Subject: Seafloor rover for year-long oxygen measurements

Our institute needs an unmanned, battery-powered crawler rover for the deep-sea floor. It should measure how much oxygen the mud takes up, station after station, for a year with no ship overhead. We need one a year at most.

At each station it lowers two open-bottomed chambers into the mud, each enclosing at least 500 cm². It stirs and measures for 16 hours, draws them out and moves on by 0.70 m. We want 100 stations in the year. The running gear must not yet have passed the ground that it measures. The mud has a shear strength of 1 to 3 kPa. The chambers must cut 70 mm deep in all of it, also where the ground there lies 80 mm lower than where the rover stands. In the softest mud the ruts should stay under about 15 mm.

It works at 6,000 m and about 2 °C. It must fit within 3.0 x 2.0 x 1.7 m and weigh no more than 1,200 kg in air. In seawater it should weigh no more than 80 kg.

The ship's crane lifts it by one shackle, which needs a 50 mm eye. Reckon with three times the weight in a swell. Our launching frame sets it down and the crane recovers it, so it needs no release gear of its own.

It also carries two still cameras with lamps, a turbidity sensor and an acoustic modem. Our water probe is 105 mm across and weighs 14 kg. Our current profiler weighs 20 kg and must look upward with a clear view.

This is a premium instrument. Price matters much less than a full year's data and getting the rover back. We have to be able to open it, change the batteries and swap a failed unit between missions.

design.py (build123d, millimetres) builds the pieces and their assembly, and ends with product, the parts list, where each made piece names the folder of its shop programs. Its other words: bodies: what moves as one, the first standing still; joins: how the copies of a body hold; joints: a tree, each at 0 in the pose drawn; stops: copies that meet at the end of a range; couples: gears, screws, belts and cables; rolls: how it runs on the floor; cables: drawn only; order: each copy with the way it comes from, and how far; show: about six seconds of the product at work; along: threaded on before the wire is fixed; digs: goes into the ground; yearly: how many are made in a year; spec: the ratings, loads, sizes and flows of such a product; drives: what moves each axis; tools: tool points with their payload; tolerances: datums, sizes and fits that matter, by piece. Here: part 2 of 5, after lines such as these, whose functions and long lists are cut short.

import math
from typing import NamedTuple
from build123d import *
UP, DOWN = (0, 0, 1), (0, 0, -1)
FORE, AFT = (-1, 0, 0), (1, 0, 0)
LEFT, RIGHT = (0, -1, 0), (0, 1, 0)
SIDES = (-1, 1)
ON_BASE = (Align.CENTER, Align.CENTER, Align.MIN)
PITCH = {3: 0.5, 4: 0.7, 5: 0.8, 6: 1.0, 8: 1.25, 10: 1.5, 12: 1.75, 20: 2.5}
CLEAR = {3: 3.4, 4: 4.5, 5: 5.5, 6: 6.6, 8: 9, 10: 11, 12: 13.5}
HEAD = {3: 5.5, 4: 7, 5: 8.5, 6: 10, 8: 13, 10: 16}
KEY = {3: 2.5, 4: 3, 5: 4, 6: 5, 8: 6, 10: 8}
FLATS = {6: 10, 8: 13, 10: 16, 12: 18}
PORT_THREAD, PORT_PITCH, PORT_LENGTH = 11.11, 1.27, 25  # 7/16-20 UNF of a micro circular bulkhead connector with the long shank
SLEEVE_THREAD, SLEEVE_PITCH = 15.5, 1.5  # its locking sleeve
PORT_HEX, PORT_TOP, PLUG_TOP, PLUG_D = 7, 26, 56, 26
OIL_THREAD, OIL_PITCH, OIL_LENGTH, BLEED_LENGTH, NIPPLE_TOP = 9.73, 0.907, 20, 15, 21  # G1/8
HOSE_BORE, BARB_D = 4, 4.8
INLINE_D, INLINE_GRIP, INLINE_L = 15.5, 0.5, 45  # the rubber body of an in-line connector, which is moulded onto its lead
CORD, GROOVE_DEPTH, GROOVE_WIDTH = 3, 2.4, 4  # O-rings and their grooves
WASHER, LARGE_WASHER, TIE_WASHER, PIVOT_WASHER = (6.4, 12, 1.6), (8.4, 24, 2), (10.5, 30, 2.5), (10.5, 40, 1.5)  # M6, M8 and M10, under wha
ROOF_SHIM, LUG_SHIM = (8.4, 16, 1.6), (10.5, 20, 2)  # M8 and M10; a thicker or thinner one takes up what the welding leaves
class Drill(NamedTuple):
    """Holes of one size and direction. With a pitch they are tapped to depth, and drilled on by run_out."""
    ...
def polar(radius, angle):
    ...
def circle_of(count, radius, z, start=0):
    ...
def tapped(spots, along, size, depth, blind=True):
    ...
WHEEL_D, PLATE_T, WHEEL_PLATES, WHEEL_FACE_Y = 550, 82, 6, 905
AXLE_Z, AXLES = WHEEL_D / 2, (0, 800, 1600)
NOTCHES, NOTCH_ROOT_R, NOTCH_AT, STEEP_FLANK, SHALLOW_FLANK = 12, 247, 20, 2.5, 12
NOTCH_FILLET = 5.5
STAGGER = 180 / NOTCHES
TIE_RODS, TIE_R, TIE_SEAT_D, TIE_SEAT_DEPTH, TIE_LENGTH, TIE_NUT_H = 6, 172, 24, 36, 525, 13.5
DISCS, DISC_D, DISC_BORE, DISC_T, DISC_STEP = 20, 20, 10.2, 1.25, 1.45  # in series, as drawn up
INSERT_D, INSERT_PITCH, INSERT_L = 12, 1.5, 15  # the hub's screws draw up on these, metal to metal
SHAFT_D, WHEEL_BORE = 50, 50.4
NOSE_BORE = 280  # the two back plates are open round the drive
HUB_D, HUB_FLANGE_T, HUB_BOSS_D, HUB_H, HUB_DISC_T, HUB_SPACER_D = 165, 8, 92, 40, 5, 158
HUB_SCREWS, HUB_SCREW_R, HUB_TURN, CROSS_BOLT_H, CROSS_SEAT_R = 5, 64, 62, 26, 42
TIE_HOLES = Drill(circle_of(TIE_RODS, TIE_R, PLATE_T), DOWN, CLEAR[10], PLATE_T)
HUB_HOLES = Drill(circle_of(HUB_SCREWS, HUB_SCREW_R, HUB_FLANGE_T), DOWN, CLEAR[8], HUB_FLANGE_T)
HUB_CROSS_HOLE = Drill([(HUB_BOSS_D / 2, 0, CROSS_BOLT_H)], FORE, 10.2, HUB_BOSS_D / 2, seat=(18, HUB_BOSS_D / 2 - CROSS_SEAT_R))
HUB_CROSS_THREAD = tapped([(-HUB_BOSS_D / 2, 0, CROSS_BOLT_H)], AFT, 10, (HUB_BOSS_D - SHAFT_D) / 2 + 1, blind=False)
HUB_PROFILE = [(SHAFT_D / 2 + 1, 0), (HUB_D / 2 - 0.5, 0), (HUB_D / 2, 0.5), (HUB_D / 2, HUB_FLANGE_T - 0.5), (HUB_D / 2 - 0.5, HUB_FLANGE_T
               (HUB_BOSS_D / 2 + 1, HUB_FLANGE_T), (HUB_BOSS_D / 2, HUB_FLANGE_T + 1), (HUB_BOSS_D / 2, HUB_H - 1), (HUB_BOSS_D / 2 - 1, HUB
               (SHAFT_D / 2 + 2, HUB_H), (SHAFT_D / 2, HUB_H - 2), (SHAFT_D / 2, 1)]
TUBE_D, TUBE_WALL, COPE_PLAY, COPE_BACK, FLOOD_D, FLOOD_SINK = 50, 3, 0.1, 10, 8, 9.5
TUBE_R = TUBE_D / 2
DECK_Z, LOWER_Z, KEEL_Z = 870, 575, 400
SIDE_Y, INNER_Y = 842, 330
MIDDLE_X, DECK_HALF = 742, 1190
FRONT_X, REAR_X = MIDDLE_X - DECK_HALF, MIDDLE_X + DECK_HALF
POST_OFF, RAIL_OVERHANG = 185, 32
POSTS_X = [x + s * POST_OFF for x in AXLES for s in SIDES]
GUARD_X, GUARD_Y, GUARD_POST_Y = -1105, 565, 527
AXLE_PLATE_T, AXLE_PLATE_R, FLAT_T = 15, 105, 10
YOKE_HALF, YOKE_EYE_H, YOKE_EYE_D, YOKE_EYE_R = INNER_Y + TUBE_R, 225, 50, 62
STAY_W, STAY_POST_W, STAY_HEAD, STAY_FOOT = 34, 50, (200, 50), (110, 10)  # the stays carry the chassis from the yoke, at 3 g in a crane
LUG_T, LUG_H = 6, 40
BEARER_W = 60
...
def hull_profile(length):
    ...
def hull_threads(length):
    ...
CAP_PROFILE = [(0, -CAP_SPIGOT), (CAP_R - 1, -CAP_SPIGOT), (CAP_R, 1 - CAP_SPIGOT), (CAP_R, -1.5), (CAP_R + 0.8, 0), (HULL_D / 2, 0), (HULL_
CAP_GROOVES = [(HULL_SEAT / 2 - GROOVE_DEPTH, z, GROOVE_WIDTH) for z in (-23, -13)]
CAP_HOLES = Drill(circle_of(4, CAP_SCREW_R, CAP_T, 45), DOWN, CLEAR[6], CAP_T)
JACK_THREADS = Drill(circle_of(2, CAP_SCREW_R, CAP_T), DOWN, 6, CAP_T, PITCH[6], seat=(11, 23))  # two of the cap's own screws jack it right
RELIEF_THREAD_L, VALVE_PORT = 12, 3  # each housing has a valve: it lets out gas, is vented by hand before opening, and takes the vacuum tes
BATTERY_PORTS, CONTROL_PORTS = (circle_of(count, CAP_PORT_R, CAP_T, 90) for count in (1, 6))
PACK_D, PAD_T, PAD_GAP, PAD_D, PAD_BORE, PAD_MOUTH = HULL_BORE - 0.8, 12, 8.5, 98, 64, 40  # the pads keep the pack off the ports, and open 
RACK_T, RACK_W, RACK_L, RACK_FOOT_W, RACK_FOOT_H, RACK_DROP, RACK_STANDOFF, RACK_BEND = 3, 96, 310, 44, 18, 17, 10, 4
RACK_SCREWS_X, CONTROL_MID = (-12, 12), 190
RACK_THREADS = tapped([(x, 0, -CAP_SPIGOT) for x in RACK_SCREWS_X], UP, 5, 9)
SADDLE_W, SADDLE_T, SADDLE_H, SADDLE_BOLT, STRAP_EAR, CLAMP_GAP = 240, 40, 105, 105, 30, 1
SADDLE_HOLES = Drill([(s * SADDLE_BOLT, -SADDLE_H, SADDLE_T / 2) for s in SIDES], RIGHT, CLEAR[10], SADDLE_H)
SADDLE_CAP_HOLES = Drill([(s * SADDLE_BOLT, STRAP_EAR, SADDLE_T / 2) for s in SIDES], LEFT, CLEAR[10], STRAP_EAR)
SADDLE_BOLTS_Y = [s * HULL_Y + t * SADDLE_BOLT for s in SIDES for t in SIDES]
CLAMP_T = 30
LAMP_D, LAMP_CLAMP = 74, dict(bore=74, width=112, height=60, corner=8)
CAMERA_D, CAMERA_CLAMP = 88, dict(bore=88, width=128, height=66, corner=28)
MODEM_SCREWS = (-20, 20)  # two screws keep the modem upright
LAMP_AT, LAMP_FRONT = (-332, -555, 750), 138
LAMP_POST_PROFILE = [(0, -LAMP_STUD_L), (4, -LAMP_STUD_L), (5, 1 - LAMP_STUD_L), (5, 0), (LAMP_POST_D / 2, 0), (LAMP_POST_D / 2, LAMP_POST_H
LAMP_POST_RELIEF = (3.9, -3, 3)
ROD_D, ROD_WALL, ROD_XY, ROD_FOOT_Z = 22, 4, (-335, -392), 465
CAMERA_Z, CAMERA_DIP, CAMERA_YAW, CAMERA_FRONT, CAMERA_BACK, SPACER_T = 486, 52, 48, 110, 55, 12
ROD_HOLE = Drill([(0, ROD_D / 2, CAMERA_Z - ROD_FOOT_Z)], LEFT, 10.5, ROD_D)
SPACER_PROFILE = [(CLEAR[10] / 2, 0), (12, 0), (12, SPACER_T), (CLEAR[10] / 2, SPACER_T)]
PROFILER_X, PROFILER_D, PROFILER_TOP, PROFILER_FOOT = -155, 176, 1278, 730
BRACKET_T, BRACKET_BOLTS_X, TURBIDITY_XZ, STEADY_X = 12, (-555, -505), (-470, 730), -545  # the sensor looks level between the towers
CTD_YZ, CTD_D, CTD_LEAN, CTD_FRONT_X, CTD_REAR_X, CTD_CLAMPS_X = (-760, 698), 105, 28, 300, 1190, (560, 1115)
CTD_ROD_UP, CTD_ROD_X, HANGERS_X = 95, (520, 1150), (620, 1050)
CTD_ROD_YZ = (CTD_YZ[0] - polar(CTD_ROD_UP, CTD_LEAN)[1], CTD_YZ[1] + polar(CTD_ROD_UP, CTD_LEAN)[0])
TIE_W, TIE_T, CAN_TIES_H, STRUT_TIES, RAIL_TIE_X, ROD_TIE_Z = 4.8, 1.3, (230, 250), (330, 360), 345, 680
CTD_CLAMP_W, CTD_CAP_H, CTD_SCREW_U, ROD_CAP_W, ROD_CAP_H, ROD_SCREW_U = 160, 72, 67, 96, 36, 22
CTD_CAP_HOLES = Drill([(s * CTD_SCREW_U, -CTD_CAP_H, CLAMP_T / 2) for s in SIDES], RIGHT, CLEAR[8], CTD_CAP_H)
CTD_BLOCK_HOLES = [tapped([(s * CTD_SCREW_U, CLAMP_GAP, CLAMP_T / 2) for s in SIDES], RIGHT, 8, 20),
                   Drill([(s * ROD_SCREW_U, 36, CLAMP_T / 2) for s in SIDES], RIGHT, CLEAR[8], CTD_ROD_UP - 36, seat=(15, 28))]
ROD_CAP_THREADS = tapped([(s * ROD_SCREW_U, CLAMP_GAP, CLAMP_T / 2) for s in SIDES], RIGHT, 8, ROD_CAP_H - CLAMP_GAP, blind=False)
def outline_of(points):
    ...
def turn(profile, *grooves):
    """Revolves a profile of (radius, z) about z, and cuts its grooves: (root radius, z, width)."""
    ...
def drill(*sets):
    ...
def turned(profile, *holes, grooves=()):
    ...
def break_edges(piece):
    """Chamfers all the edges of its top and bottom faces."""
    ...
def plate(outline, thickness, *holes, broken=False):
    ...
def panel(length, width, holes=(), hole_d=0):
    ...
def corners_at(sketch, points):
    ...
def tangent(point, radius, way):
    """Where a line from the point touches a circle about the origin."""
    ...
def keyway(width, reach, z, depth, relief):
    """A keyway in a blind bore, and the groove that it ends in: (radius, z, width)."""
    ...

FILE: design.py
def axle_plate_outline():
    half, top, knee = POST_OFF - TUBE_R, LOWER_Z - TUBE_R - AXLE_Z, KEEL_Z - AXLE_Z
    x, y = tangent((half, knee), AXLE_PLATE_R, -1)
    with BuildSketch() as flat:
        Polygon((-half, top), (-half, knee), (-x, y), (x, y), (half, knee), (half, top), align=None)
        Circle(AXLE_PLATE_R)
        Circle(PILOT_D / 2 + 0.25, mode=Mode.SUBTRACT)
        with Locations((0, (top + knee) / 2 - 10)):
            SlotOverall(230, 90, mode=Mode.SUBTRACT)
    return flat.sketch


AXLE_PLATE_THREADS = tapped(circle_of(4, MOUNT_R, AXLE_PLATE_T, 45), DOWN, 10, AXLE_PLATE_T, blind=False)


def make_axle_plate():
    return plate(axle_plate_outline(), AXLE_PLATE_T, AXLE_PLATE_THREADS, broken=True)


def lifting_yoke_outline():
    heel = 25 - YOKE_EYE_H
    x, y = tangent((YOKE_HALF, heel), YOKE_EYE_R, 1)
    with BuildSketch() as flat:
        Polygon((-YOKE_HALF, -YOKE_EYE_H), (YOKE_HALF, -YOKE_EYE_H), (YOKE_HALF, heel), (x, y), (-x, y), (-YOKE_HALF, heel), align=None)
        Circle(YOKE_EYE_R)
        Circle(YOKE_EYE_D / 2, mode=Mode.SUBTRACT)
        with Locations((0, 90 - YOKE_EYE_H)):
            SlotOverall(220, 80, mode=Mode.SUBTRACT)
    return flat.sketch


def make_lifting_yoke():
    return plate(lifting_yoke_outline(), AXLE_PLATE_T, broken=True)


def lifting_stay_outline():
    """Three legs, from where the middle tube crosses the inner rail down to the lower rail."""
    drop, feet = DECK_Z - LOWER_Z, [x - MIDDLE_X for x in (POSTS_X[1], POSTS_X[4])]
    with BuildSketch() as flat:
        for x in feet:
            with Locations(Location((x / 2, -drop / 2), math.degrees(math.atan2(-drop, x)))):
                Rectangle(math.hypot(x, drop), STAY_W)
            with Locations((x * (1 - TUBE_R / drop), TUBE_R - drop)):
                Rectangle(*STAY_FOOT, align=(Align.CENTER, Align.MIN))
        with Locations((0, -TUBE_R)):
            Rectangle(STAY_POST_W, drop, align=(Align.CENTER, Align.MAX))
            Rectangle(*STAY_HEAD, align=(Align.CENTER, Align.MAX))
            Rectangle(2 * DECK_HALF, drop - TUBE_D, align=(Align.CENTER, Align.MAX), mode=Mode.INTERSECT)
    return flat.sketch


def make_lifting_stay():
    return plate(lifting_stay_outline(), FLAT_T, broken=True)


def profiler_bar_outline():
    with BuildSketch() as flat:
        add(panel(2 * INNER_Y, LUG_H, [(y, 0) for y in SADDLE_BOLTS_Y[:2]], CLEAR[10]))
        with GridLocations(2 * INNER_Y, 0, 2, 1):
            Circle(TUBE_R + COPE_PLAY, mode=Mode.SUBTRACT)
    return flat.sketch


def make_profiler_bar():
    return plate(profiler_bar_outline(), FLAT_T)


def lug_outline(reach, holes):
    """A flat lug that stands off a frame tube; holes are (distance from the tube's axis, diameter)."""
    with BuildSketch() as flat:
        Rectangle(reach, LUG_H, align=(Align.MIN, Align.CENTER))
        with Locations((reach, 0)):
            Circle(LUG_H / 2)
        Circle(TUBE_R + COPE_PLAY, mode=Mode.SUBTRACT)
        for x, d in holes:
            with Locations((x, 0)):
                Circle(d / 2, mode=Mode.SUBTRACT)
    return flat.sketch


def front_lug_outline():
    reach = TOWER_X - POST_XY - GUARD_X
    with BuildSketch() as flat:
        add(lug_outline(reach, []))
        with Locations((reach, 0)):
            SlotOverall(CLEAR[10] + 6, CLEAR[10], mode=Mode.SUBTRACT)
    return flat.sketch


def rear_lug_outline():
    reach = FRONT_X - TOWER_X - POST_XY
    return lug_outline(reach, [(reach, CLEAR[10]), *[(FRONT_X - x, CLEAR[8]) for x in BRACKET_BOLTS_X]])


def hanger_outline():
    reach = math.dist(CTD_ROD_YZ, (-SIDE_Y, DECK_Z))
    return lug_outline(reach, [(reach, ROD_D + 0.4)])


def make_front_lug():
    return plate(front_lug_outline(), LUG_T)


def make_rear_lug():
    return plate(rear_lug_outline(), LUG_T)


def make_hanger():
    return plate(hanger_outline(), LUG_T)


def bearer_outline():
    return panel(BEARER_W, FLOAT_W, [(0, y) for y in FLOAT_BOLTS_Y], CLEAR[12])


def make_bearer():
    return plate(bearer_outline(), LUG_T)


def bearer_rib_outline():
    """It drops in between the rails, whose axes lie on its x."""
    span = SIDE_Y - INNER_Y
    with BuildSketch() as flat:
        Rectangle(span - 2 * RIB_HORN, TUBE_R, align=(Align.CENTER, Align.MIN))
        Rectangle(span - 2 * (TUBE_R + COPE_PLAY), RIB_H - TUBE_R, align=(Align.CENTER, Align.MAX))
        with GridLocations(span, 0, 2, 1):
            Circle(TUBE_R + COPE_PLAY, mode=Mode.SUBTRACT)
    return flat.sketch


def make_bearer_rib():
    return plate(bearer_rib_outline(), FLAT_T, broken=True)


def thin_tube(length, *holes, d=ROD_D, wall=ROD_WALL):
    with BuildPart() as piece:
        with BuildSketch():
            Circle(d / 2)
            Circle(d / 2 - wall, mode=Mode.SUBTRACT)
        extrude(amount=length)
        drill(*holes)
    return piece.part


def make_camera_rod():
    return thin_tube(FLOAT_Z - LUG_T - ROD_FOOT_Z, ROD_HOLE)


def make_probe_rod():
    return thin_tube(CTD_ROD_X[1] - CTD_ROD_X[0])


def make_camera_spacer():
    return turned(SPACER_PROFILE)


PAD_THREADS = tapped([(x, 0, FLAT_T) for x in SENSOR_SCREWS_X], DOWN, 6, FLAT_T, blind=False)


def make_isolator_pad():
    return plate(sensor_block_outline(), FLAT_T, PAD_THREADS)


def make_lamp_post():
    return turned(LAMP_POST_PROFILE, grooves=[LAMP_POST_RELIEF])


# ======== Wheels
def tread_outline(stagger=0, bore=WHEEL_BORE):
    """The steep flank of each notch pushes the soil aft."""
    angles = [NOTCH_AT + stagger + 360 * k / NOTCHES for k in range(NOTCHES)]
    roots = [polar(NOTCH_ROOT_R, a) for a in angles]
    with BuildSketch() as flat:
        with BuildLine():
            for a, root in zip(angles, roots):
                steep, shallow, crest, following = (polar(WHEEL_D / 2, a + b) for b in (-STEEP_FLANK, SHALLOW_FLANK, 20, 360 / NOTCHES - STEEP_FLANK))
                Polyline(steep, root, shallow)
                ThreePointArc(shallow, crest, following)
        make_face()
        fillet(corners_at(flat, roots), NOTCH_FILLET)
        Circle(bore / 2, mode=Mode.SUBTRACT)
    return flat.sketch


def face_plate_holes(hand):
    return [TIE_HOLES._replace(seat=(TIE_SEAT_D, TIE_SEAT_DEPTH)), Drill(circle_of(HUB_SCREWS, HUB_SCREW_R, PLATE_T, hand * HUB_TURN), DOWN, INSERT_D, INSERT_L + 5, INSERT_PITCH, 6)]


def make_left_face_plate():
    return plate(tread_outline(), PLATE_T, *face_plate_holes(1))


def right_tread_outline():
    return mirror(tread_outline(), Plane.XZ)


def make_right_face_plate():
    return plate(right_tread_outline(), PLATE_T, *face_plate_holes(-1))


def make_wheel_plate():
    return plate(tread_outline(), PLATE_T, TIE_HOLES)


def make_staggered_plate():
    return plate(tread_outline(STAGGER), PLATE_T, TIE_HOLES)


def make_back_plate():
    return plate(tread_outline(bore=NOSE_BORE), PLATE_T, TIE_HOLES)


def make_hub():
    return turned(HUB_PROFILE, HUB_HOLES, HUB_CROSS_HOLE, HUB_CROSS_THREAD)


def hub_disc_outline(d):
    with BuildSketch() as flat:
        Circle(d / 2)
        Circle(WHEEL_BORE / 2 + 0.3, mode=Mode.SUBTRACT)
        with PolarLocations(HUB_SCREW_R, HUB_SCREWS):
            Circle(CLEAR[8] / 2, mode=Mode.SUBTRACT)
    return flat.sketch


def make_hub_washer():
    return plate(hub_disc_outline(HUB_D), HUB_DISC_T)


def make_hub_spacer():
    return plate(hub_disc_outline(HUB_SPACER_D), HUB_DISC_T)


# ======== Wheel drive
def make_wheel_shaft():
    with BuildPart() as piece:
        turn(SHAFT_PROFILE)
        keyway(SOCKET_KEY, SOCKET_KEY_TO, SHAFT_START_Y, SOCKET_KEY_DEPTH, SOCKET_RELIEF)
        drill(SHAFT_CROSS_HOLE)
    return piece.part


def make_bearing_housing():
    return turned(HOUSING_PROFILE, MOUNT_HOLES, HOUSING_THREADS, DOWEL_PILOT, DOWEL_HOLE, HOUSING_BLEED)


def make_motor_flange():
    return turned(MOTOR_FLANGE_PROFILE, *MOTOR_FLANGE_HOLES, MOTOR_FLANGE_SEATS, MOTOR_FLANGE_DOWEL_HOLE, MOTOR_FLANGE_OIL_WAYS, grooves=[MOTOR_FLANGE_GROOVE])


def make_motor_can():
    return turned(CAN_PROFILE, CAN_HOLES, *CAN_PORTS)


def make_driver_board():
    with BuildPart() as piece:
        with BuildSketch():
            Circle(DRIVER_D / 2)
            with Locations(DRIVER_WINDOW_XY):
                RectangleRounded(*DRIVER_WINDOW, DRIVER_WINDOW_R, mode=Mode.SUBTRACT)
            with PolarLocations(DRIVER_SCREW_R, 3, DRIVER_SCREW_START):
                Circle(BOARD_HOLE / 2, mode=Mode.SUBTRACT)
        extrude(amount=BOARD_T)
    return piece.part


# ======== Floats
def edge_angle(length):
    with BuildPart() as piece:
        extrude(Plane.YZ * outline_of([(0, 0), (ANGLE_W, 0), (ANGLE_W, ANGLE_T), (ANGLE_T, ANGLE_T), (ANGLE_T, ANGLE_W), (0, ANGLE_W)]), length / 2, both=True)
        for s in SIDES:
            split(bisect_by=Plane((s * length / 2, 0, 0), z_dir=(-s, -1, 0)))
    return piece.part


def make_long_angle():
    return edge_angle(FLOAT_L)


def make_short_angle():
    return edge_angle(FLOAT_W)


def deck_skin_outline():
    bolts = [(s * STRAP_X, y) for s in SIDES for y in FLOAT_BOLTS_Y]
    floods = [(s * 180, t * 215) for s in SIDES for t in SIDES]  # into the bay between the foam blocks
    return panel(SKIN_L, SKIN_W, bolts + floods, 22)


def side_skin_outline():
    return panel(SKIN_L, SKIN_H)


def inner_skin_outline():  # the bay drains through its slots as the rover leaves the water
    with BuildSketch() as flat:
        add(side_skin_outline())
        with GridLocations(130, FLOAT_H - 2 * ANGLE_W - 30, 3, 2):
            SlotOverall(100, 24, mode=Mode.SUBTRACT)
    return flat.sketch


def end_skin_outline():
    return panel(SKIN_W - 2 * SKIN_T, SKIN_H)


def make_deck_skin():
    return plate(deck_skin_outline(), SKIN_T)


def make_side_skin():
    return plate(side_skin_outline(), SKIN_T)


def make_inner_skin():
    return plate(inner_skin_outline(), SKIN_T)


def make_end_skin():
    return plate(end_skin_outline(), SKIN_T)


def strap_outline(length=STRAP_L):
    return panel(STRAP_W, length, [(0, y) for y in FLOAT_BOLTS_Y], CLEAR[12])


def make_strap():
    return plate(strap_outline(), LUG_T, broken=True)


def float_pad_outline():
    return strap_outline(STRAP_L - 6)


def make_float_pad():
    return plate(float_pad_outline(), ANGLE_T)


def make_guide_cone():
    return turned(CONE_PROFILE, CONE_THREAD)


def make_eye_nut():
    return turned(EYE_PROFILE, CONE_THREAD, *EYE_HOLES)


# ======== Chamber towers
def box_outline():
    with BuildSketch() as flat:
        RectangleRounded(BOX_W, BOX_W, BOX_R)
        RectangleRounded(BOX_W - 2 * BOX_WALL, BOX_W - 2 * BOX_WALL, BOX_R - BOX_WALL, mode=Mode.SUBTRACT)
    return flat.sketch


def box_tube(length, middle, *holes, broken=False):
    with BuildPart() as piece:
        extrude(Plane.XY.offset(-length / 2 * middle) * box_outline(), length, dir=UP)
        if broken:
            break_edges(piece)
        drill(*holes)
    return piece.part


def make_tower_post():
    return box_tube(TOWER_TOP_Z - TOWER_FOOT_Z, False, *POST_HOLES, broken=True)


def make_panel_post():
    return box_tube(TOWER_TOP_Z - TOWER_FOOT_Z, False, *PANEL_POST_HOLES, broken=True)


def make_plate_sleeve():
    return thin_tube(BOX_W, d=PLATE_SLEEVE_D, wall=SLEEVE_WALL)


def make_lug_sleeve():
    return thin_tube(BOX_W, d=LUG_SLEEVE_D, wall=SLEEVE_WALL)


def cable_panel_outline():
    return panel(TOWER_W, PANEL_H, [(s * POST_XY, 0) for s in SIDES], CLEAR[10])


def make_cable_panel():
    return plate(cable_panel_outline(), LUG_T)


def make_tower_rail():
    return box_tube(TOWER_W - 2 * BOX_W, True, TOWER_RAIL_HOLES)


def tower_plate_outline(notch, waisted=True, width=TOWER_W):
    """A square with a notch for each post, and hollow sides."""
    with BuildSketch() as flat:
        Rectangle(TOWER_W, width)
        with GridLocations(TOWER_W, TOWER_W, 2, 2):
            RectangleRounded(2 * notch[0], 2 * notch[1], BOX_R, mode=Mode.SUBTRACT)
        if waisted:
            with GridLocations(0, TOWER_W + 2 * (WAIST_R - WAIST), 1, 2):
                Circle(WAIST_R, mode=Mode.SUBTRACT)
    return flat.sketch


def guide_seats(z, along):
    return Drill([(s * GUIDE_X, 0, z) for s in SIDES], along, GUIDE_D + 0.05, GUIDE_SEAT)


def roof_outline():
    return tower_plate_outline((BOX_W + ROOF_SHIM[2], BOX_W + NOTCH_PLAY)) - Circle(ROOF_BORE / 2)


def make_roof_plate():
    return plate(roof_outline(), DECK_T, guide_seats(0, UP), *ROOF_HOLES, *EDGE_THREADS)


def base_outline():
    with BuildSketch() as flat:
        add(tower_plate_outline((BOX_W + NOTCH_PLAY, BOX_W + NOTCH_PLAY), waisted=False))
        SlotOverall(OPENING_L, OPENING_W, mode=Mode.SUBTRACT)
        with Locations(*[Location((x, y), math.degrees(math.atan2(y, x))) for x, y in BASE_BOLTS]):
            SlotOverall(*BASE_SLOT, mode=Mode.SUBTRACT)
        with GridLocations(0, 2 * PUSH_Y, 1, 2):
            Circle(PUSH_D / 2 + 0.2, mode=Mode.SUBTRACT)
    return flat.sketch


def make_base_plate():
    with BuildPart() as piece:
        extrude(base_outline(), DECK_T, dir=UP)
        for r in BASE_RINGS_R:
            with BuildSketch(Plane.XY.offset(DECK_T)):
                Circle(r + BASE_RING_W / 2)
                Circle(r - BASE_RING_W / 2, mode=Mode.SUBTRACT)
            extrude(amount=-BASE_RING_DEPTH, mode=Mode.SUBTRACT)
        drill(guide_seats(DECK_T, DOWN), COUPLER_HOLES, BASE_THREADS)
    return piece.part


def rod_block_outline(block):
    with BuildSketch() as flat:
        with Locations((block["middle"], 0)):
            RectangleRounded(*block["size"][:2], 3)
        Circle(block["bore"] / 2, mode=Mode.SUBTRACT)
    return flat.sketch


def rod_block_hole(block):
    height = block["size"][2]
    return Drill([(block["screw"], 0, height)], DOWN, CLEAR[6], height)


def make_rod_foot():
    return plate(rod_block_outline(ROD_FOOT), ROD_FOOT["size"][2], rod_block_hole(ROD_FOOT))


def make_rod_guide():
    return plate(rod_block_outline(ROD_GUIDE), ROD_GUIDE["size"][2], rod_block_hole(ROD_GUIDE))


def carriage_outline():
    with BuildSketch() as flat:
        add(tower_plate_outline(CARRIAGE_NOTCH, width=TOWER_W - 2 * CARRIAGE_PLAY))
        Circle(NUT_D / 2 + 0.1, mode=Mode.SUBTRACT)
    return flat.sketch


BUSH_SEATS = Drill([(s * GUIDE_X, 0, DECK_T) for s in SIDES], DOWN, BUSH_D + 0.1, DECK_T, seat=(BUSH_FLANGE_D + 0.4, BUSH_FLANGE_T))
BUSH_THREADS = tapped([(s * (GUIDE_X - LARGE_WASHER[1]), 0, DECK_T) for s in SIDES], DOWN, 8, DECK_T, blind=False)  # a washer laps each bush's flange
MAGNET_SEAT = tapped([(*SWITCH_XY, DECK_T)], DOWN, 12, DECK_T, blind=False)


def make_carriage():
    return plate(carriage_outline(), DECK_T, BUSH_SEATS, BUSH_THREADS, MAGNET_SEAT, *CARRIAGE_HOLES)


def bar(d, length, *holes):
    with BuildPart() as piece:
        Cylinder(d / 2, length, align=ON_BASE)
        drill(*holes)
    return piece.part


GUIDE_PROFILE = [(0, 0), (GUIDE_D / 2 - 1, 0), (GUIDE_D / 2, 1), (GUIDE_D / 2, GUIDE_L - 1), (GUIDE_D / 2 - 1, GUIDE_L), (0, GUIDE_L)]
PUSH_PROFILE = [(0, 0), (PUSH_D / 2 - 1, 0), (PUSH_D / 2, 1), (PUSH_D / 2, PUSH_L - 1), (PUSH_D / 2 - 1, PUSH_L), (0, PUSH_L)]


def make_guide_rod():
    return turned(GUIDE_PROFILE)


def make_push_rod():
    return turned(PUSH_PROFILE, *PUSH_THREADS)


def make_lift_block():
    return turned(BLOCK_PROFILE, *BLOCK_THREADS, grooves=[BLOCK_GROOVE])


def make_lift_flange():
    return turned(LIFT_FLANGE_PROFILE, *LIFT_FLANGE_HOLES, *LIFT_OIL_WAYS)


def make_lift_spindle():
    with BuildPart() as piece:
        turn(SPINDLE_PROFILE, SPINDLE_GROOVE)
        keyway(LIFT_KEY, LIFT_KEY_TO, SPINDLE_TOP - LIFT_KEY_DEPTH, LIFT_KEY_DEPTH, SPINDLE_RELIEF)
        drill(SPINDLE_PIN_HOLE)
    return piece.part

def make_lift_can():
    return turned(LIFT_CAN_PROFILE, *LIFT_CAN_HOLES)


def make_lift_can_lid():
    return turned(LIFT_LID_PROFILE, *LIFT_LID_PORTS)


def make_lift_collar():
    return turned(COLLAR_PROFILE, *COLLAR_HOLES)


def stop_disc_outline():
    return Circle(STOP_DISC_D / 2) - Circle(CLEAR[8] / 2)


def make_stop_disc():
    return plate(stop_disc_outline(), STOP_DISC_T)


def sensor_block_outline():
    with BuildSketch() as flat:
        with Locations((SENSOR_BLOCK_OFF, 0)):
            RectangleRounded(*SENSOR_BLOCK[:2], 2)
    return flat.sketch


def make_sensor_block():
    return plate(sensor_block_outline(), SENSOR_BLOCK[2], *SENSOR_BLOCK_HOLES)


# ======== Chambers
def make_chamber():
    return turned(CHAMBER_PROFILE)


LID_SPIGOT_R = CHAMBER_SEAT / 2 - 0.15
LID_PROFILE = [(0, -LID_SPIGOT), (LID_SPIGOT_R - 1, -LID_SPIGOT), (LID_SPIGOT_R, 1 - LID_SPIGOT), (LID_SPIGOT_R, 0), (LID_D / 2, 0), (LID_D / 2, DECK_T - 1), (LID_D / 2 - 1, DECK_T), (0, DECK_T)]


def make_chamber_lid():
    return turned(LID_PROFILE, *LID_HOLES, LID_RING_SEATS)


def make_cutting_ring():
    return turned(RING_PROFILE)


def make_vent_poppet():
    return turned(VENT_PROFILE, grooves=[VENT_RELIEF])


def make_stirrer_hub():
    return turned(STIR_HUB_PROFILE, *STIR_HUB_HOLES)


def make_stirrer_rod():
    return bar(STIR_ROD_D, STIR_ROD_L)


# ======== Pressure housings
def make_pressure_tube():
    return turned(hull_profile(HULL_L), *hull_threads(HULL_L))


def make_control_pressure_tube():
    return turned(hull_profile(CONTROL_TUBE_L), *hull_threads(CONTROL_TUBE_L))


def cap_ports(spots):
    return Drill(spots, DOWN, PORT_THREAD, PORT_LENGTH + 3, PORT_PITCH, CAP_T + CAP_SPIGOT - PORT_LENGTH - 3)


def make_battery_cap():
    return turned(CAP_PROFILE, CAP_HOLES, JACK_THREADS, cap_ports(BATTERY_PORTS), grooves=CAP_GROOVES)


def make_control_cap():
    return turned(CAP_PROFILE, CAP_HOLES, JACK_THREADS, cap_ports(CONTROL_PORTS), RACK_THREADS, grooves=CAP_GROOVES)


def pack_pad_outline():
    with BuildSketch() as flat:
        Circle(PAD_D / 2)
        Circle(PAD_BORE / 2, mode=Mode.SUBTRACT)
        Rectangle(PAD_MOUTH, PAD_D, align=(Align.CENTER, Align.MIN), mode=Mode.SUBTRACT)
    return flat.sketch


def make_pack_pad():
    return plate(pack_pad_outline(), PAD_T)


RACK_NECK, RACK_STANDOFF_D = 50, 4.2
RACK_HOLES = [Drill([(x, 0, 0) for x in RACK_SCREWS_X], DOWN, CLEAR[5], RACK_T),
              Drill([(y, -RACK_DROP, -CONTROL_MID - x) for x, y in CONTROL_HOLES], RIGHT, RACK_STANDOFF_D, RACK_T)]


def make_board_rack():
    with BuildPart() as piece:
        with BuildSketch(Plane.YZ) as side:
            Polygon((RACK_FOOT_H, 0), (-RACK_DROP, 0), (-RACK_DROP, -RACK_L), (RACK_T - RACK_DROP, -RACK_L), (RACK_T - RACK_DROP, -RACK_T), (RACK_FOOT_H, -RACK_T), align=None)
            fillet(corners_at(side, [(-RACK_DROP, 0)]), RACK_BEND + RACK_T)
            fillet(corners_at(side, [(RACK_T - RACK_DROP, -RACK_T)]), RACK_BEND)
        extrude(amount=RACK_W / 2, both=True)
        flare = (RACK_W - RACK_FOOT_W) / 2
        for s in SIDES:
            waste = [(s * RACK_FOOT_W / 2, 1), (s * RACK_FOOT_W / 2, -RACK_NECK), (s * RACK_W / 2, -RACK_NECK - flare), (s * RACK_W / 2, 1)]
            extrude(Plane.XZ * outline_of(waste), RACK_W, both=True, mode=Mode.SUBTRACT)
        drill(*RACK_HOLES)
    return piece.part


def make_control_board():
    return plate(panel(CONTROL_L, CONTROL_W, CONTROL_HOLES, BOARD_HOLE), BOARD_T)


def saddle_outline():
    with BuildSketch() as flat:
        with Locations((0, -CLAMP_GAP)):
            Rectangle(SADDLE_W, SADDLE_H - CLAMP_GAP, align=(Align.CENTER, Align.MAX))
        Circle(HULL_D / 2, mode=Mode.SUBTRACT)
    return flat.sketch


def make_saddle():
    return plate(saddle_outline(), SADDLE_T, SADDLE_HOLES)


def saddle_cap_outline():
    half = [(SADDLE_W / 2, CLAMP_GAP), (SADDLE_W / 2, STRAP_EAR), (91, STRAP_EAR), (91, 54), (45, SADDLE_H)]
    with BuildSketch() as flat:
        Polygon(*half, *[(-x, y) for x, y in reversed(half)], align=None)
        fillet(corners_at(flat, [(s * 91, STRAP_EAR) for s in SIDES]), 5.5)
        Circle(HULL_D / 2, mode=Mode.SUBTRACT)
    return flat.sketch


def make_saddle_cap():
    return plate(saddle_cap_outline(), SADDLE_T, SADDLE_CAP_HOLES)


# ======== Instrument clamps: two like halves, each with one screw, and a thread in the crown to hang by
CLAMP_SEAT = 20


def clamp_outline(bore, width, height, corner):
    half = [(width / 2, CLAMP_GAP), (width / 2, height - corner), (width / 2 - corner, height)]
    with BuildSketch() as flat:
        Polygon(*half, *[(-x, y) for x, y in reversed(half)], align=None)
        Circle(bore / 2, mode=Mode.SUBTRACT)
    return flat.sketch


def clamp_screw_x(clamp):
    return clamp["bore"] / 2 + 9


def clamp_holes(clamp, crown=(0,)):
    x, height, z = clamp_screw_x(clamp), clamp["height"], CLAMP_T / 2
    wall = math.ceil(height - math.sqrt((clamp["bore"] / 2) ** 2 - (max(crown) + 5) ** 2))
    return [Drill([(x, height, z)], LEFT, CLEAR[6], height, seat=(12, height - CLAMP_SEAT)), tapped([(u, height, z) for u in crown], LEFT, 10, wall, blind=False),
            tapped([(-x, CLAMP_GAP, z)], RIGHT, 6, 22)]


def make_lamp_clamp():
    return plate(clamp_outline(**LAMP_CLAMP), CLAMP_T, *clamp_holes(LAMP_CLAMP))


def make_camera_clamp():
    return plate(clamp_outline(**CAMERA_CLAMP), CLAMP_T, *clamp_holes(CAMERA_CLAMP))


def make_modem_clamp():
    return plate(clamp_outline(**CAMERA_CLAMP), CLAMP_T, *clamp_holes(CAMERA_CLAMP, MODEM_SCREWS))


def jaw_outline(width, low, high, bores):
    with BuildSketch() as flat:
        with Locations((0, low)):
            Rectangle(width, high - low, align=(Align.CENTER, Align.MIN))
        for y, d in bores:
            with Locations((0, y)):
                Circle(d / 2, mode=Mode.SUBTRACT)
    return flat.sketch


def probe_cap_outline():
    return jaw_outline(CTD_CLAMP_W, -CTD_CAP_H, -CLAMP_GAP, [(0, CTD_D)])


def probe_block_outline():
    return jaw_outline(CTD_CLAMP_W, CLAMP_GAP, CTD_ROD_UP - CLAMP_GAP, [(0, CTD_D), (CTD_ROD_UP, ROD_D)])


def rod_cap_outline():
    return jaw_outline(ROD_CAP_W, CLAMP_GAP, ROD_CAP_H, [(0, ROD_D)])


def make_probe_cap():
    return plate(probe_cap_outline(), CLAMP_T, CTD_CAP_HOLES)


def make_probe_block():
    return plate(probe_block_outline(), CLAMP_T, *CTD_BLOCK_HOLES)


def make_rod_cap():
    return plate(rod_cap_outline(), CLAMP_T, ROD_CAP_THREADS)


def bracket_outline():
    """Drawn where it stands, x aft and y up; it steps round the front tube, and its slotted horn leans 45 degrees."""
    throat = [(-490, 823), (-490, 910), (-440, 910)]
    with BuildSketch() as flat:
        Polygon((-585, 747), (-456, 618), (-370, 703), *throat, (-320, 1030), (-320, 1135), (-400, 1135), (-585, 950), align=None)
        fillet(corners_at(flat, throat[:2]), 10)
        with Locations(*[Location((-430 + x, 1030 - x), 45) for x in (-26, 26)]):
            SlotOverall(150, 14, mode=Mode.SUBTRACT)
    return flat.sketch


BRACKET_HOLES = [Drill([(x, DECK_Z, BRACKET_T) for x in BRACKET_BOLTS_X], DOWN, CLEAR[8], BRACKET_T), Drill([(*TURBIDITY_XZ, BRACKET_T)], DOWN, CLEAR[10], BRACKET_T),
                 tapped([(STEADY_X, TURBIDITY_XZ[1], BRACKET_T)], DOWN, 6, BRACKET_T, blind=False)]


def make_bracket():
    return plate(bracket_outline(), BRACKET_T, *BRACKET_HOLES)


# ======== Bought parts
def hexagon(flats, z, height):
    with BuildPart() as head:
        with BuildSketch(Plane.XY.offset(z)):
            RegularPolygon(flats / 2, 6, major_radius=False)
        extrude(amount=height)
    return head.part


def shank(d, length):
    tip = 0.06 * d
    return [(0, -length), (d / 2 - tip, -length), (d / 2, tip - length), (d / 2, 0)]


def make_stud(d, length):
    return turned([*shank(d, length), (0, 0)])


def make_cap_screw(d, length):
    with BuildPart() as piece:
        turn([*shank(d, length), (HEAD[d] / 2, 0), (HEAD[d] / 2, 0.9 * d), (0.45 * HEAD[d], d), (0, d)])
        add(hexagon(KEY[d], 0.45 * d, d), mode=Mode.SUBTRACT)
    return piece.part


def make_hex_bolt(d, length):
    with BuildPart() as piece:
        turn([*shank(d, length), (0, 0)])
        add(hexagon(FLATS[d], 0, {6: 4, 8: 5.3, 10: 6.4, 12: 7.5}[d]))
    return piece.part


def make_lock_nut(d):
    body, height = {8: (6.8, 9.2), 10: (8.4, 11.4), 12: (10.8, 14.4)}[d]
    with BuildPart() as piece:
        add(hexagon(FLATS[d], 0, body))
        turn([(0, body), (0.47 * FLATS[d], body), (0.4 * FLATS[d], height), (0, height)])
        Cylinder(d / 2, height, align=ON_BASE, mode=Mode.SUBTRACT)
    return piece.part


def make_flange_nut():
    with BuildPart() as piece:
        turn([(0, 0), (10.9, 0), (10.9, 1.5), (7.5, 3), (0, 3)])
        add(hexagon(15, 0, 10))
        turn([(0, 10), (7, 10), (6, TIE_NUT_H), (0, TIE_NUT_H)])
        Cylinder(5, TIE_NUT_H, align=ON_BASE, mode=Mode.SUBTRACT)
    return piece.part


def make_disc_stack():
    """The discs gape at the rim wherever two meet at the bore."""
    r, height = DISC_D / 2, DISCS * DISC_STEP
    gapes = [point for z in (k * DISC_STEP for k in range(1, DISCS, 2)) for point in ((r, z + DISC_T - DISC_STEP), (DISC_BORE / 2 + 1, z), (r, z + DISC_STEP - DISC_T))]
    return turned([(DISC_BORE / 2, 0), (r, 0), *gapes, (r, height), (DISC_BORE / 2, height)])


def make_insert():
    return turned([(4, 0), (4, -INSERT_L), *shank(INSERT_D, INSERT_L)[1:]])


def make_bleed_plug():
    with BuildPart() as piece:
        turn([*shank(OIL_THREAD, BLEED_LENGTH), (7, 0), (7, 2.5), (6.5, 3), (0, 3)])
        add(hexagon(5, -2, 5), mode=Mode.SUBTRACT)
    return piece.part


def make_spindle_pin():
    r, length = SCREW_PIN_D / 2 + 0.04, LAND_D - 1
    return turned([(0, 0), (r - 0.4, 0), (r, 1), (r, length - 1), (r - 0.4, length), (0, length)])


def make_dowel():
    r = DOWEL_D / 2
    return turned([(0, 0), (r - 0.6, 0), (r, 0.6), (r, DOWEL_L - 0.6), (r - 0.6, DOWEL_L), (0, DOWEL_L)])


def make_seal_sleeve(bore, d, length):
    """The lip comes on over the cone at its top."""
    return turned([(bore / 2, 0), (d / 2, 0), (d / 2, length - 2), (d / 2 - 0.7, length), (bore / 2, length)])


def make_cable_tie(d):
    with BuildPart() as piece:
        add(make_ring(d, d + 2 * TIE_T, TIE_W))
        with Locations((d / 2 + 3, 0, TIE_W / 2)):
            Box(5.6, 8, 7.9)
    return piece.part


def make_rail_band():
    """A worm-drive clamp; its screw lies along y."""
    worm = TUBE_R + BAND_T + 5.5
    with BuildPart() as piece:
        add(make_ring(TUBE_D, TUBE_D + 2 * BAND_T, BAND_W))
        with Locations((worm - 3, 0, BAND_W / 2)):
            Box(5.6, 18, BAND_W + 2)
        with Locations(Plane((worm, 0, BAND_W / 2), z_dir=RIGHT)):
            Cylinder(5, 18)
            add(hexagon(7, 9, 7))
    return piece.part


def make_ring(bore, d, height):
    return turned([(bore / 2, 0), (d / 2, 0), (d / 2, height), (bore / 2, height)])


def make_bearing_ring(outer):
    """One ring of a 6011; the row of balls is drawn on the inner one, and runs in the outer one's groove."""
    gap = 0.05 * outer
    race = [(33.5 + gap, BEARING_W), (33.5 + gap, 13 + gap), (39 + gap, 13 + gap), (39 + gap, 5 - gap), (33.5 + gap, 5 - gap), (33.5 + gap, 0)]
    r = (BEARING_D if outer else BEARING_BORE) / 2
    return turned([(r, 0), (r, BEARING_W), *race])


def make_o_ring(bore):
    with BuildPart() as piece:
        Torus((bore + CORD) / 2, CORD / 2)
    return piece.part


def make_lip_seal(d, outer, width):
    """The sea side, with the dirt lip, lies on z = 0."""
    r, room = d / 2, (outer - d) / 2
    case = [(0.93, 0), (1, 0.1), (1, 0.9), (0.93, 1), (0.72, 1), (0.72, 0.28)]
    lip = [(0.3, 0.28), (0.25, 0.42), (0.36, 0.8), (0.3, 0.95), (0.23, 0.95), (0, 0.72), (0.2, 0.28), (0.16, 0.2), (0, 0.05), (0.03, 0)]
    return turned([*[(r + a * room, b * width) for a, b in case], *[(r + a * width, b * width) for a, b in lip]])


def make_vent_seal():
    """A V-ring, which is stretched onto its seat; its lip presses on the lid, z = 0."""
    r = VENT_BOSS_D / 2
    return turned([(r - 0.6, VENT_BOSS_H), (r + 4, VENT_BOSS_H), (r + 4, 4), (r + 1.5, 3.4), (r + 6.4, -0.1), (r + 6, -0.5), (r - 0.6, 3)])


def make_circlip():
    inner = SPINDLE_GROOVE[0]
    with BuildPart() as piece:
        with BuildSketch():
            with Locations((0, 0.5)):
                Circle(inner + 2.1)
            with Locations((-3.8, -0.6 * inner), (3.8, -0.6 * inner)):
                Rectangle(4, inner, align=(Align.CENTER, Align.MAX))
            Circle(inner + 4, mode=Mode.INTERSECT)
            Circle(inner, mode=Mode.SUBTRACT)
            Rectangle(3.6, 2 * inner, align=(Align.CENTER, Align.MAX), mode=Mode.SUBTRACT)
        extrude(amount=1.2)
    return piece.part


def make_guide_bush():
    r, low = (GUIDE_D + BUSH_PLAY) / 2, BUSH_FLANGE_T - BUSH_L
    return turned([(r, low), (BUSH_D / 2, low), (BUSH_D / 2, 0), (BUSH_FLANGE_D / 2, 0), (BUSH_FLANGE_D / 2, BUSH_FLANGE_T), (r, BUSH_FLANGE_T)])


def gearmotor_threads(motor):
    return [Drill(circle_of(4, motor["screw_r"], 0, 45), DOWN, motor["screw"], 16, PITCH[motor["screw"]]),
            Drill(circle_of(3, DRIVER_SCREW_R, -motor["length"] - DRIVER_BOSS_H, -DRIVER_SCREW_START), UP, 3, 9, PITCH[3])]


def make_gearmotor(motor):
    """The face lies on z = 0 and the output points up; three bosses at the back carry the driver board."""
    box, can, pilot, length = motor["box_d"] / 2, motor["motor_d"] / 2, motor["pilot_d"] / 2 - 0.03, motor["length"]
    bore, neck = motor["shaft_d"] / 2 + 0.05, -motor["box_length"]
    front, back = gearmotor_threads(motor)
    with BuildPart() as piece:
        turn([(0, -length), (can, -length), (can, neck - 6), (can - 2, neck - 6), (can - 2, neck), (box, neck), (box, 0), (pilot, 0), (pilot, 3), (bore, 3), (bore, -12), (bore + 4, -12), (bore + 4, -20), (0, -20)])
        with Locations(*back.spots):
            Cylinder(2.8, DRIVER_BOSS_H, align=ON_BASE)
        drill(front, back)
    return piece.part


def make_gearmotor_output(motor):
    r, length, (width, reach, key_length) = motor["shaft_d"] / 2 - 0.015, motor["shaft_length"], motor["key"]
    with BuildPart() as piece:
        turn([(0, -19.95), (r + 4, -19.95), (r + 4, -12.05), (r, -12.05), (r, length - 0.5), (r - 0.5, length), (0, length)])
        with BuildSketch(Plane.YZ):
            with Locations((0, length - 1 - key_length / 2)):
                SlotOverall(key_length, width - 0.12, rotation=90)  # its parallel key
        extrude(amount=reach - 0.2)
    return piece.part


LEAD_L = TOWER_TOP_Z - SPINDLE_DROP - LEAD_END_Z
LEAD_THREAD = Drill([(0, 0, -LEAD_L)], UP, 8, 20, PITCH[8])


def make_lead_screw():
    end = SCREW_END_D / 2 - 0.02
    profile = [(0, -LEAD_L), (LEAD_D / 2, -LEAD_L), (LEAD_D / 2, 0), (end, 0), (end, SCREW_END_L - 1), (end - 1, SCREW_END_L), (0, SCREW_END_L)]
    return turned(profile, LEAD_THREAD, Drill([(LEAD_D / 2, 0, SCREW_END_L / 2)], FORE, SCREW_PIN_D, LEAD_D))


def make_lead_nut():
    r, low = LEAD_D / 2 + NUT_PLAY, NUT_FLANGE_T - NUT_L
    profile = [(r, low), (NUT_D / 2, low), (NUT_D / 2, 0), (NUT_FLANGE_D / 2, 0), (NUT_FLANGE_D / 2, NUT_FLANGE_T), (r, NUT_FLANGE_T)]
    return turned(profile, Drill(circle_of(4, NUT_SCREW_R, 0), UP, CLEAR[6], NUT_FLANGE_T))


def make_bulkhead():
    with BuildPart() as piece:
        turn([*shank(PORT_THREAD, PORT_LENGTH), (SLEEVE_THREAD / 2, 0), (SLEEVE_THREAD / 2, PORT_TOP), (0, PORT_TOP)])
        add(hexagon(19, 0, PORT_HEX))
    return piece.part


def make_inline_connector():
    """Its shoulder lies on z = 0; the lead leaves by the tapered boot."""
    r, sleeve = INLINE_D / 2, SLEEVE_THREAD / 2
    return turned([(0, -INLINE_L), (3.5, -INLINE_L), (r, -DECK_T), (r, 0), (11, 0), (11, PORT_HEX), (sleeve, PORT_HEX), (sleeve, PORT_TOP), (0, PORT_TOP)])


def socket_at(*spots):
    """Adds an instrument's own bulkhead connectors, each (place, direction)."""
    with Locations(*[Plane(at, z_dir=way) for at, way in spots]):
        add(hexagon(19, 0, PORT_HEX))
        Cylinder(SLEEVE_THREAD / 2, PORT_TOP, align=ON_BASE)


def make_plug():
    r = PLUG_D / 2
    return turned([(0, PORT_TOP), (SLEEVE_THREAD / 2, PORT_TOP), (SLEEVE_THREAD / 2, PORT_HEX + 2), (r - 1, PORT_HEX + 2), (r, PORT_HEX + 3), (r, PLUG_TOP - 8), (r - 3, PLUG_TOP), (0, PLUG_TOP)])


def barb(foot):
    return [(HOSE_BORE / 2, foot), (HOSE_BORE / 2, 13), (BARB_D / 2, 13), (HOSE_BORE / 2 - 0.2, NIPPLE_TOP), (0, NIPPLE_TOP)]


def make_nipple():
    with BuildPart() as piece:
        turn([*shank(OIL_THREAD, OIL_LENGTH), *barb(0)])
        add(hexagon(14, 0, 5))
        Cylinder(1.25, 2 * NIPPLE_TOP, mode=Mode.SUBTRACT)
    return piece.part


def nozzles_at(z):
    """Adds four hose barbs to an end face."""
    with Locations(*[Plane((x, y, z), z_dir=UP if z > 0 else DOWN) for x, y in NOZZLES]):
        add(turned([(0, 0), *barb(0)]))


def instrument(profile, *sockets):
    with BuildPart() as piece:
        turn(profile)
        if sockets:
            socket_at(*sockets)
    return piece.part


def can_profile(d, back, front, window=0, seams=()):
    """A round housing from back to front, with the seams of its end caps; a window lies 3 deep in its face."""
    r = d / 2
    face = [(window / 2 + 2, front), (window / 2, front - 3), (0, front - 3)] if window else [(0, front)]
    grooves = [point for z in seams for point in ((r, z - 0.8), (r - 0.8, z), (r, z + 0.8))]
    return [(0, back), (r - 1.5, back), (r, back + 1.5), *grooves, (r, front - 1.5), (r - 1.5, front), *face]


LAMP_BACK, LAMP_END, LAMP_BEZEL, LAMP_CAP = -95, -87, 66, 106
SENSOR_BACK, SENSOR_FRONT, MODEM_FOOT, MODEM_TOP, PUMP_HALF, COMPENSATOR_HALF = -70, 120, -70, 345, 120, 120
OPTODE_H, PROFILER_HEAD_Z, CTD_SOCKET = 56, 1213, (CTD_FRONT_X, 0, 24)
STIRRER_D, STIRRER_H, DEPTH_H = 44, 70, 30
NOZZLES = [(x, y) for x in (-18, 18) for y in (-18, 18)]
SOCKETS = {
    "Lamp": [((0, 0, LAMP_BACK), DOWN)],
    "Camera": [((*polar(25, angle), -CAMERA_BACK), DOWN) for angle in (30, 270, 150)],  # lamp, supply, spare
    "Turbidity sensor": [((0, 0, SENSOR_BACK), DOWN)],
    "Modem": [((0, 0, MODEM_FOOT), DOWN)],
    "Pump module": [((0, 0, -PUMP_HALF), DOWN)],
    "Optode": [((0, 0, OPTODE_H), UP)],
    "Depth probe": [((0, 0, DEPTH_H), UP)],
    "Stirrer motor": [((STIRRER_D / 2 - 4, 0, STIRRER_H - 18), AFT)],
    "Top switch": [((0, 0, 0), UP)],
    "Isolator": [((0, 21, 15), RIGHT)],
    "Current profiler": [((0, 0, PROFILER_FOOT - DECK_Z), DOWN)],
    "CTD probe": [(CTD_SOCKET, FORE)],
}


def make_lamp():
    return turned(can_profile(LAMP_D, LAMP_END, LAMP_BEZEL))


def make_lamp_end_cap():
    return instrument(can_profile(LAMP_D, LAMP_BACK, LAMP_END), *SOCKETS["Lamp"])


def make_lamp_head():
    return turned(can_profile(LAMP_D + 4, LAMP_BEZEL, LAMP_CAP))


def make_lamp_diffuser():
    with BuildPart() as piece:
        turn([(0, LAMP_CAP), (41, LAMP_CAP), (41, LAMP_FRONT - 10), (43, LAMP_FRONT - 8), (43, LAMP_FRONT - 2), (41, LAMP_FRONT), (0, LAMP_FRONT)])
        with Locations((0, 0, LAMP_CAP)), PolarLocations(41, 8, 22.5):
            Box(6, 1.5, 18, align=ON_BASE, mode=Mode.SUBTRACT)
    return piece.part


def make_camera():
    return instrument(can_profile(CAMERA_D, -CAMERA_BACK, CAMERA_FRONT, window=64, seams=(10 - CAMERA_BACK, CAMERA_FRONT - 40)), *SOCKETS["Camera"])


def make_turbidity_sensor():
    return instrument(can_profile(LAMP_D, SENSOR_BACK, SENSOR_FRONT, window=50), *SOCKETS["Turbidity sensor"])


def make_modem():
    r, neck = CAMERA_D / 2, MODEM_TOP - 70
    return instrument([(0, MODEM_FOOT), (r, MODEM_FOOT), (r, neck), (r - 12, neck + 6), (r - 8, MODEM_TOP - 14), (r - 20, MODEM_TOP), (0, MODEM_TOP)], *SOCKETS["Modem"])


def make_pump_module():
    with BuildPart() as piece:
        turn(can_profile(CAMERA_D, -PUMP_HALF, PUMP_HALF))
        socket_at(*SOCKETS["Pump module"])
        nozzles_at(PUMP_HALF)
    return piece.part


def make_compensator():
    with BuildPart() as piece:
        turn(can_profile(CAMERA_D, -COMPENSATOR_HALF, COMPENSATOR_HALF, window=60))
        nozzles_at(-COMPENSATOR_HALF)
    return piece.part


def make_optode():
    return instrument([(0, -38), (8, -38), (8, -16), (10, -16), (10, 0), (14, 0), (14, OPTODE_H), (0, OPTODE_H)], *SOCKETS["Optode"])


def make_depth_probe():
    return instrument([(0, -DEPTH_REACH), (3, 6 - DEPTH_REACH), (3, -DECK_T), (6, -DECK_T), (6, 0), (12, 0), (12, DEPTH_H), (0, DEPTH_H)], *SOCKETS["Depth probe"])


def make_current_profiler():
    foot, top = PROFILER_FOOT - DECK_Z, PROFILER_HEAD_Z - DECK_Z
    r, neck, waist = PROFILER_D / 2, HULL_D / 2, SADDLE_T / 2 + 0.1  # the saddle lies in a waist of the housing
    return instrument([(0, foot), (r, foot), (r, -waist), (neck, -waist), (neck, waist), (r, waist), (r, top - 18), (114, top - 18), (114, top), (0, top)], *SOCKETS["Current profiler"])


def make_profiler_head():
    """Four transducer faces lean 20 degrees outward."""
    height = PROFILER_TOP - PROFILER_HEAD_Z
    with BuildPart() as piece:
        turn([(0, 0), (118, 0), (122, 4), (122, height), (0, height)])
        for angle in range(0, 360, 90):
            face = Plane((*polar(70, angle), height - 16), z_dir=(*polar(math.tan(math.radians(20)), angle), 1))
            split(bisect_by=face, keep=Keep.BOTTOM)
            with Locations(face):
                Cylinder(40, 3, mode=Mode.SUBTRACT)
    return piece.part


def make_ctd_probe():
    """Drawn along x, where it hangs; the perforated guard of its conductivity cell lies under the front end."""
    with BuildPart() as piece:
        revolve(outline_of([(z, r) for r, z in can_profile(CTD_D, CTD_FRONT_X, CTD_REAR_X, seams=(CTD_FRONT_X + 45, CTD_REAR_X - 45))]), Axis.X)
        with Locations((CTD_FRONT_X + 60, 0, -76)):
            Box(340, 44, 52)
            Box(340, 40, 44, mode=Mode.SUBTRACT)
            with Locations(Plane.XZ), GridLocations(46, 0, 7, 1):
                Cylinder(12, 50, mode=Mode.SUBTRACT)
        socket_at(*SOCKETS["CTD probe"])
    return piece.part


def make_ctd_pump():
    with BuildPart() as piece:
        with Locations(Plane((CTD_FRONT_X, 0, -20), z_dir=FORE)):
            Cylinder(26, 130, align=ON_BASE)
        chamfer(piece.edges().sort_by(Axis.X)[0], 5)
    return piece.part


CELL_PORT = (CTD_FRONT_X + 20, -32, -90)


def make_ctd_fitting():
    """It lies flat against the cell's guard."""
    with BuildPart() as piece:
        with Locations(Plane(CELL_PORT, z_dir=FORE)):
            Cylinder(12, 50, align=ON_BASE)
        split(bisect_by=Plane((0, -22, 0), z_dir=LEFT))
    return piece.part


def make_ctd_hose():
    """From the cell's fitting to the side of the housing."""
    out = Vector(0, *polar(-1, 20))
    start = Vector(CTD_FRONT_X + 65, 0, 0) + out * CTD_D / 2
    with BuildPart() as piece:
        with BuildLine() as path:
            Spline(start, start + out * 14 + Vector(-5, 4, -28), CELL_PORT, tangents=(out, FORE))
        with BuildSketch(Plane(start, z_dir=out)):
            Circle(5)
        sweep(path=path.wire())
    return piece.part


def make_ctd_guard():
    """The wire bow that keeps knocks off the plugs."""
    z, y = 38, 20
    with BuildPart() as piece:
        with BuildLine() as path:
            Line((CTD_FRONT_X, -y, z), (CTD_FRONT_X - 100, -y, z))
            Spline((CTD_FRONT_X - 100, -y, z), (CTD_FRONT_X - 175, -y - 12, z - 62), (CTD_FRONT_X - 222, 0, z - 36), (CTD_FRONT_X - 175, y + 6, z + 2), (CTD_FRONT_X - 100, y, z), tangents=(FORE, AFT))
            Line((CTD_FRONT_X - 100, y, z), (CTD_FRONT_X, y, z))
        with BuildSketch(Plane((CTD_FRONT_X, -y, z), z_dir=FORE)):
            Circle(2.5)
        sweep(path=path.wire())
    return piece.part


def make_stirrer_motor():
    bore = STIR_SHAFT_D / 2 + 0.05
    return instrument([(bore, -20), (10, -20), (10, 0), (STIRRER_D / 2, 0), (STIRRER_D / 2, STIRRER_H - 3), (STIRRER_D / 2 - 3, STIRRER_H), (0, STIRRER_H), (0, 10), (bore, 10)], *SOCKETS["Stirrer motor"])


def make_stirrer_shaft():
    with BuildPart() as piece:
        turn([(0, -STIR_SHAFT_L), (STIR_SHAFT_D / 2, -STIR_SHAFT_L), (STIR_SHAFT_D / 2, 9.9), (0, 9.9)])
        with Locations((STIR_SHAFT_D / 2, 0, -STIR_SHAFT_L)):
            Box(1.6, STIR_SHAFT_D, STIR_SOCKET, align=ON_BASE, mode=Mode.SUBTRACT)  # the flat for the set screw
    return piece.part


def make_inlet_valve():
    """Its rim presses on the lid's underside, z = 0; the barb on its stem is pulled through the lid."""
    r, stem = VENT_D / 2, INLET_STEM / 2
    return turned([(0, -4), (10, -4), (r, -0.8), (r, 0.2), (r - 2, 0.2), (10, -2), (stem + 2, -2), (stem + 2, 0), (stem, 0), (stem, LID_T), (stem + 0.7, LID_T), (stem - 1, LID_T + 5), (0, LID_T + 5)])

def make_relief_valve():
    with BuildPart() as piece:
        turn([*shank(PORT_THREAD, RELIEF_THREAD_L), (8, 0), (8, 13), (7, 14), (0, 14)])
        add(hexagon(19, 0, PORT_HEX))
    return piece.part


PUCK_H = 29


def make_pressure_sensor():
    return instrument([(0, -14), (10, -14), (10, 0), (14, 0), (14, 2), (24, 2), (24, PUCK_H - 2), (22, PUCK_H), (0, PUCK_H)], *SOCKETS["Isolator"])


def make_isolator():
    with BuildPart() as piece:
        add(make_pressure_sensor())
        with Locations((0, 0, PUCK_H)):
            Box(80, 12, 30, align=ON_BASE)  # its paddle
    return piece.part


def make_magnet():
    with BuildPart() as piece:
        turn([*shank(12, DECK_T), (0, 0)])
        add(hexagon(FLATS[12], 0, 5))
    return piece.part


def make_top_switch():
    return instrument([(0, -32), (6, -32), (6, 0), (0, 0)], *SOCKETS["Top switch"])
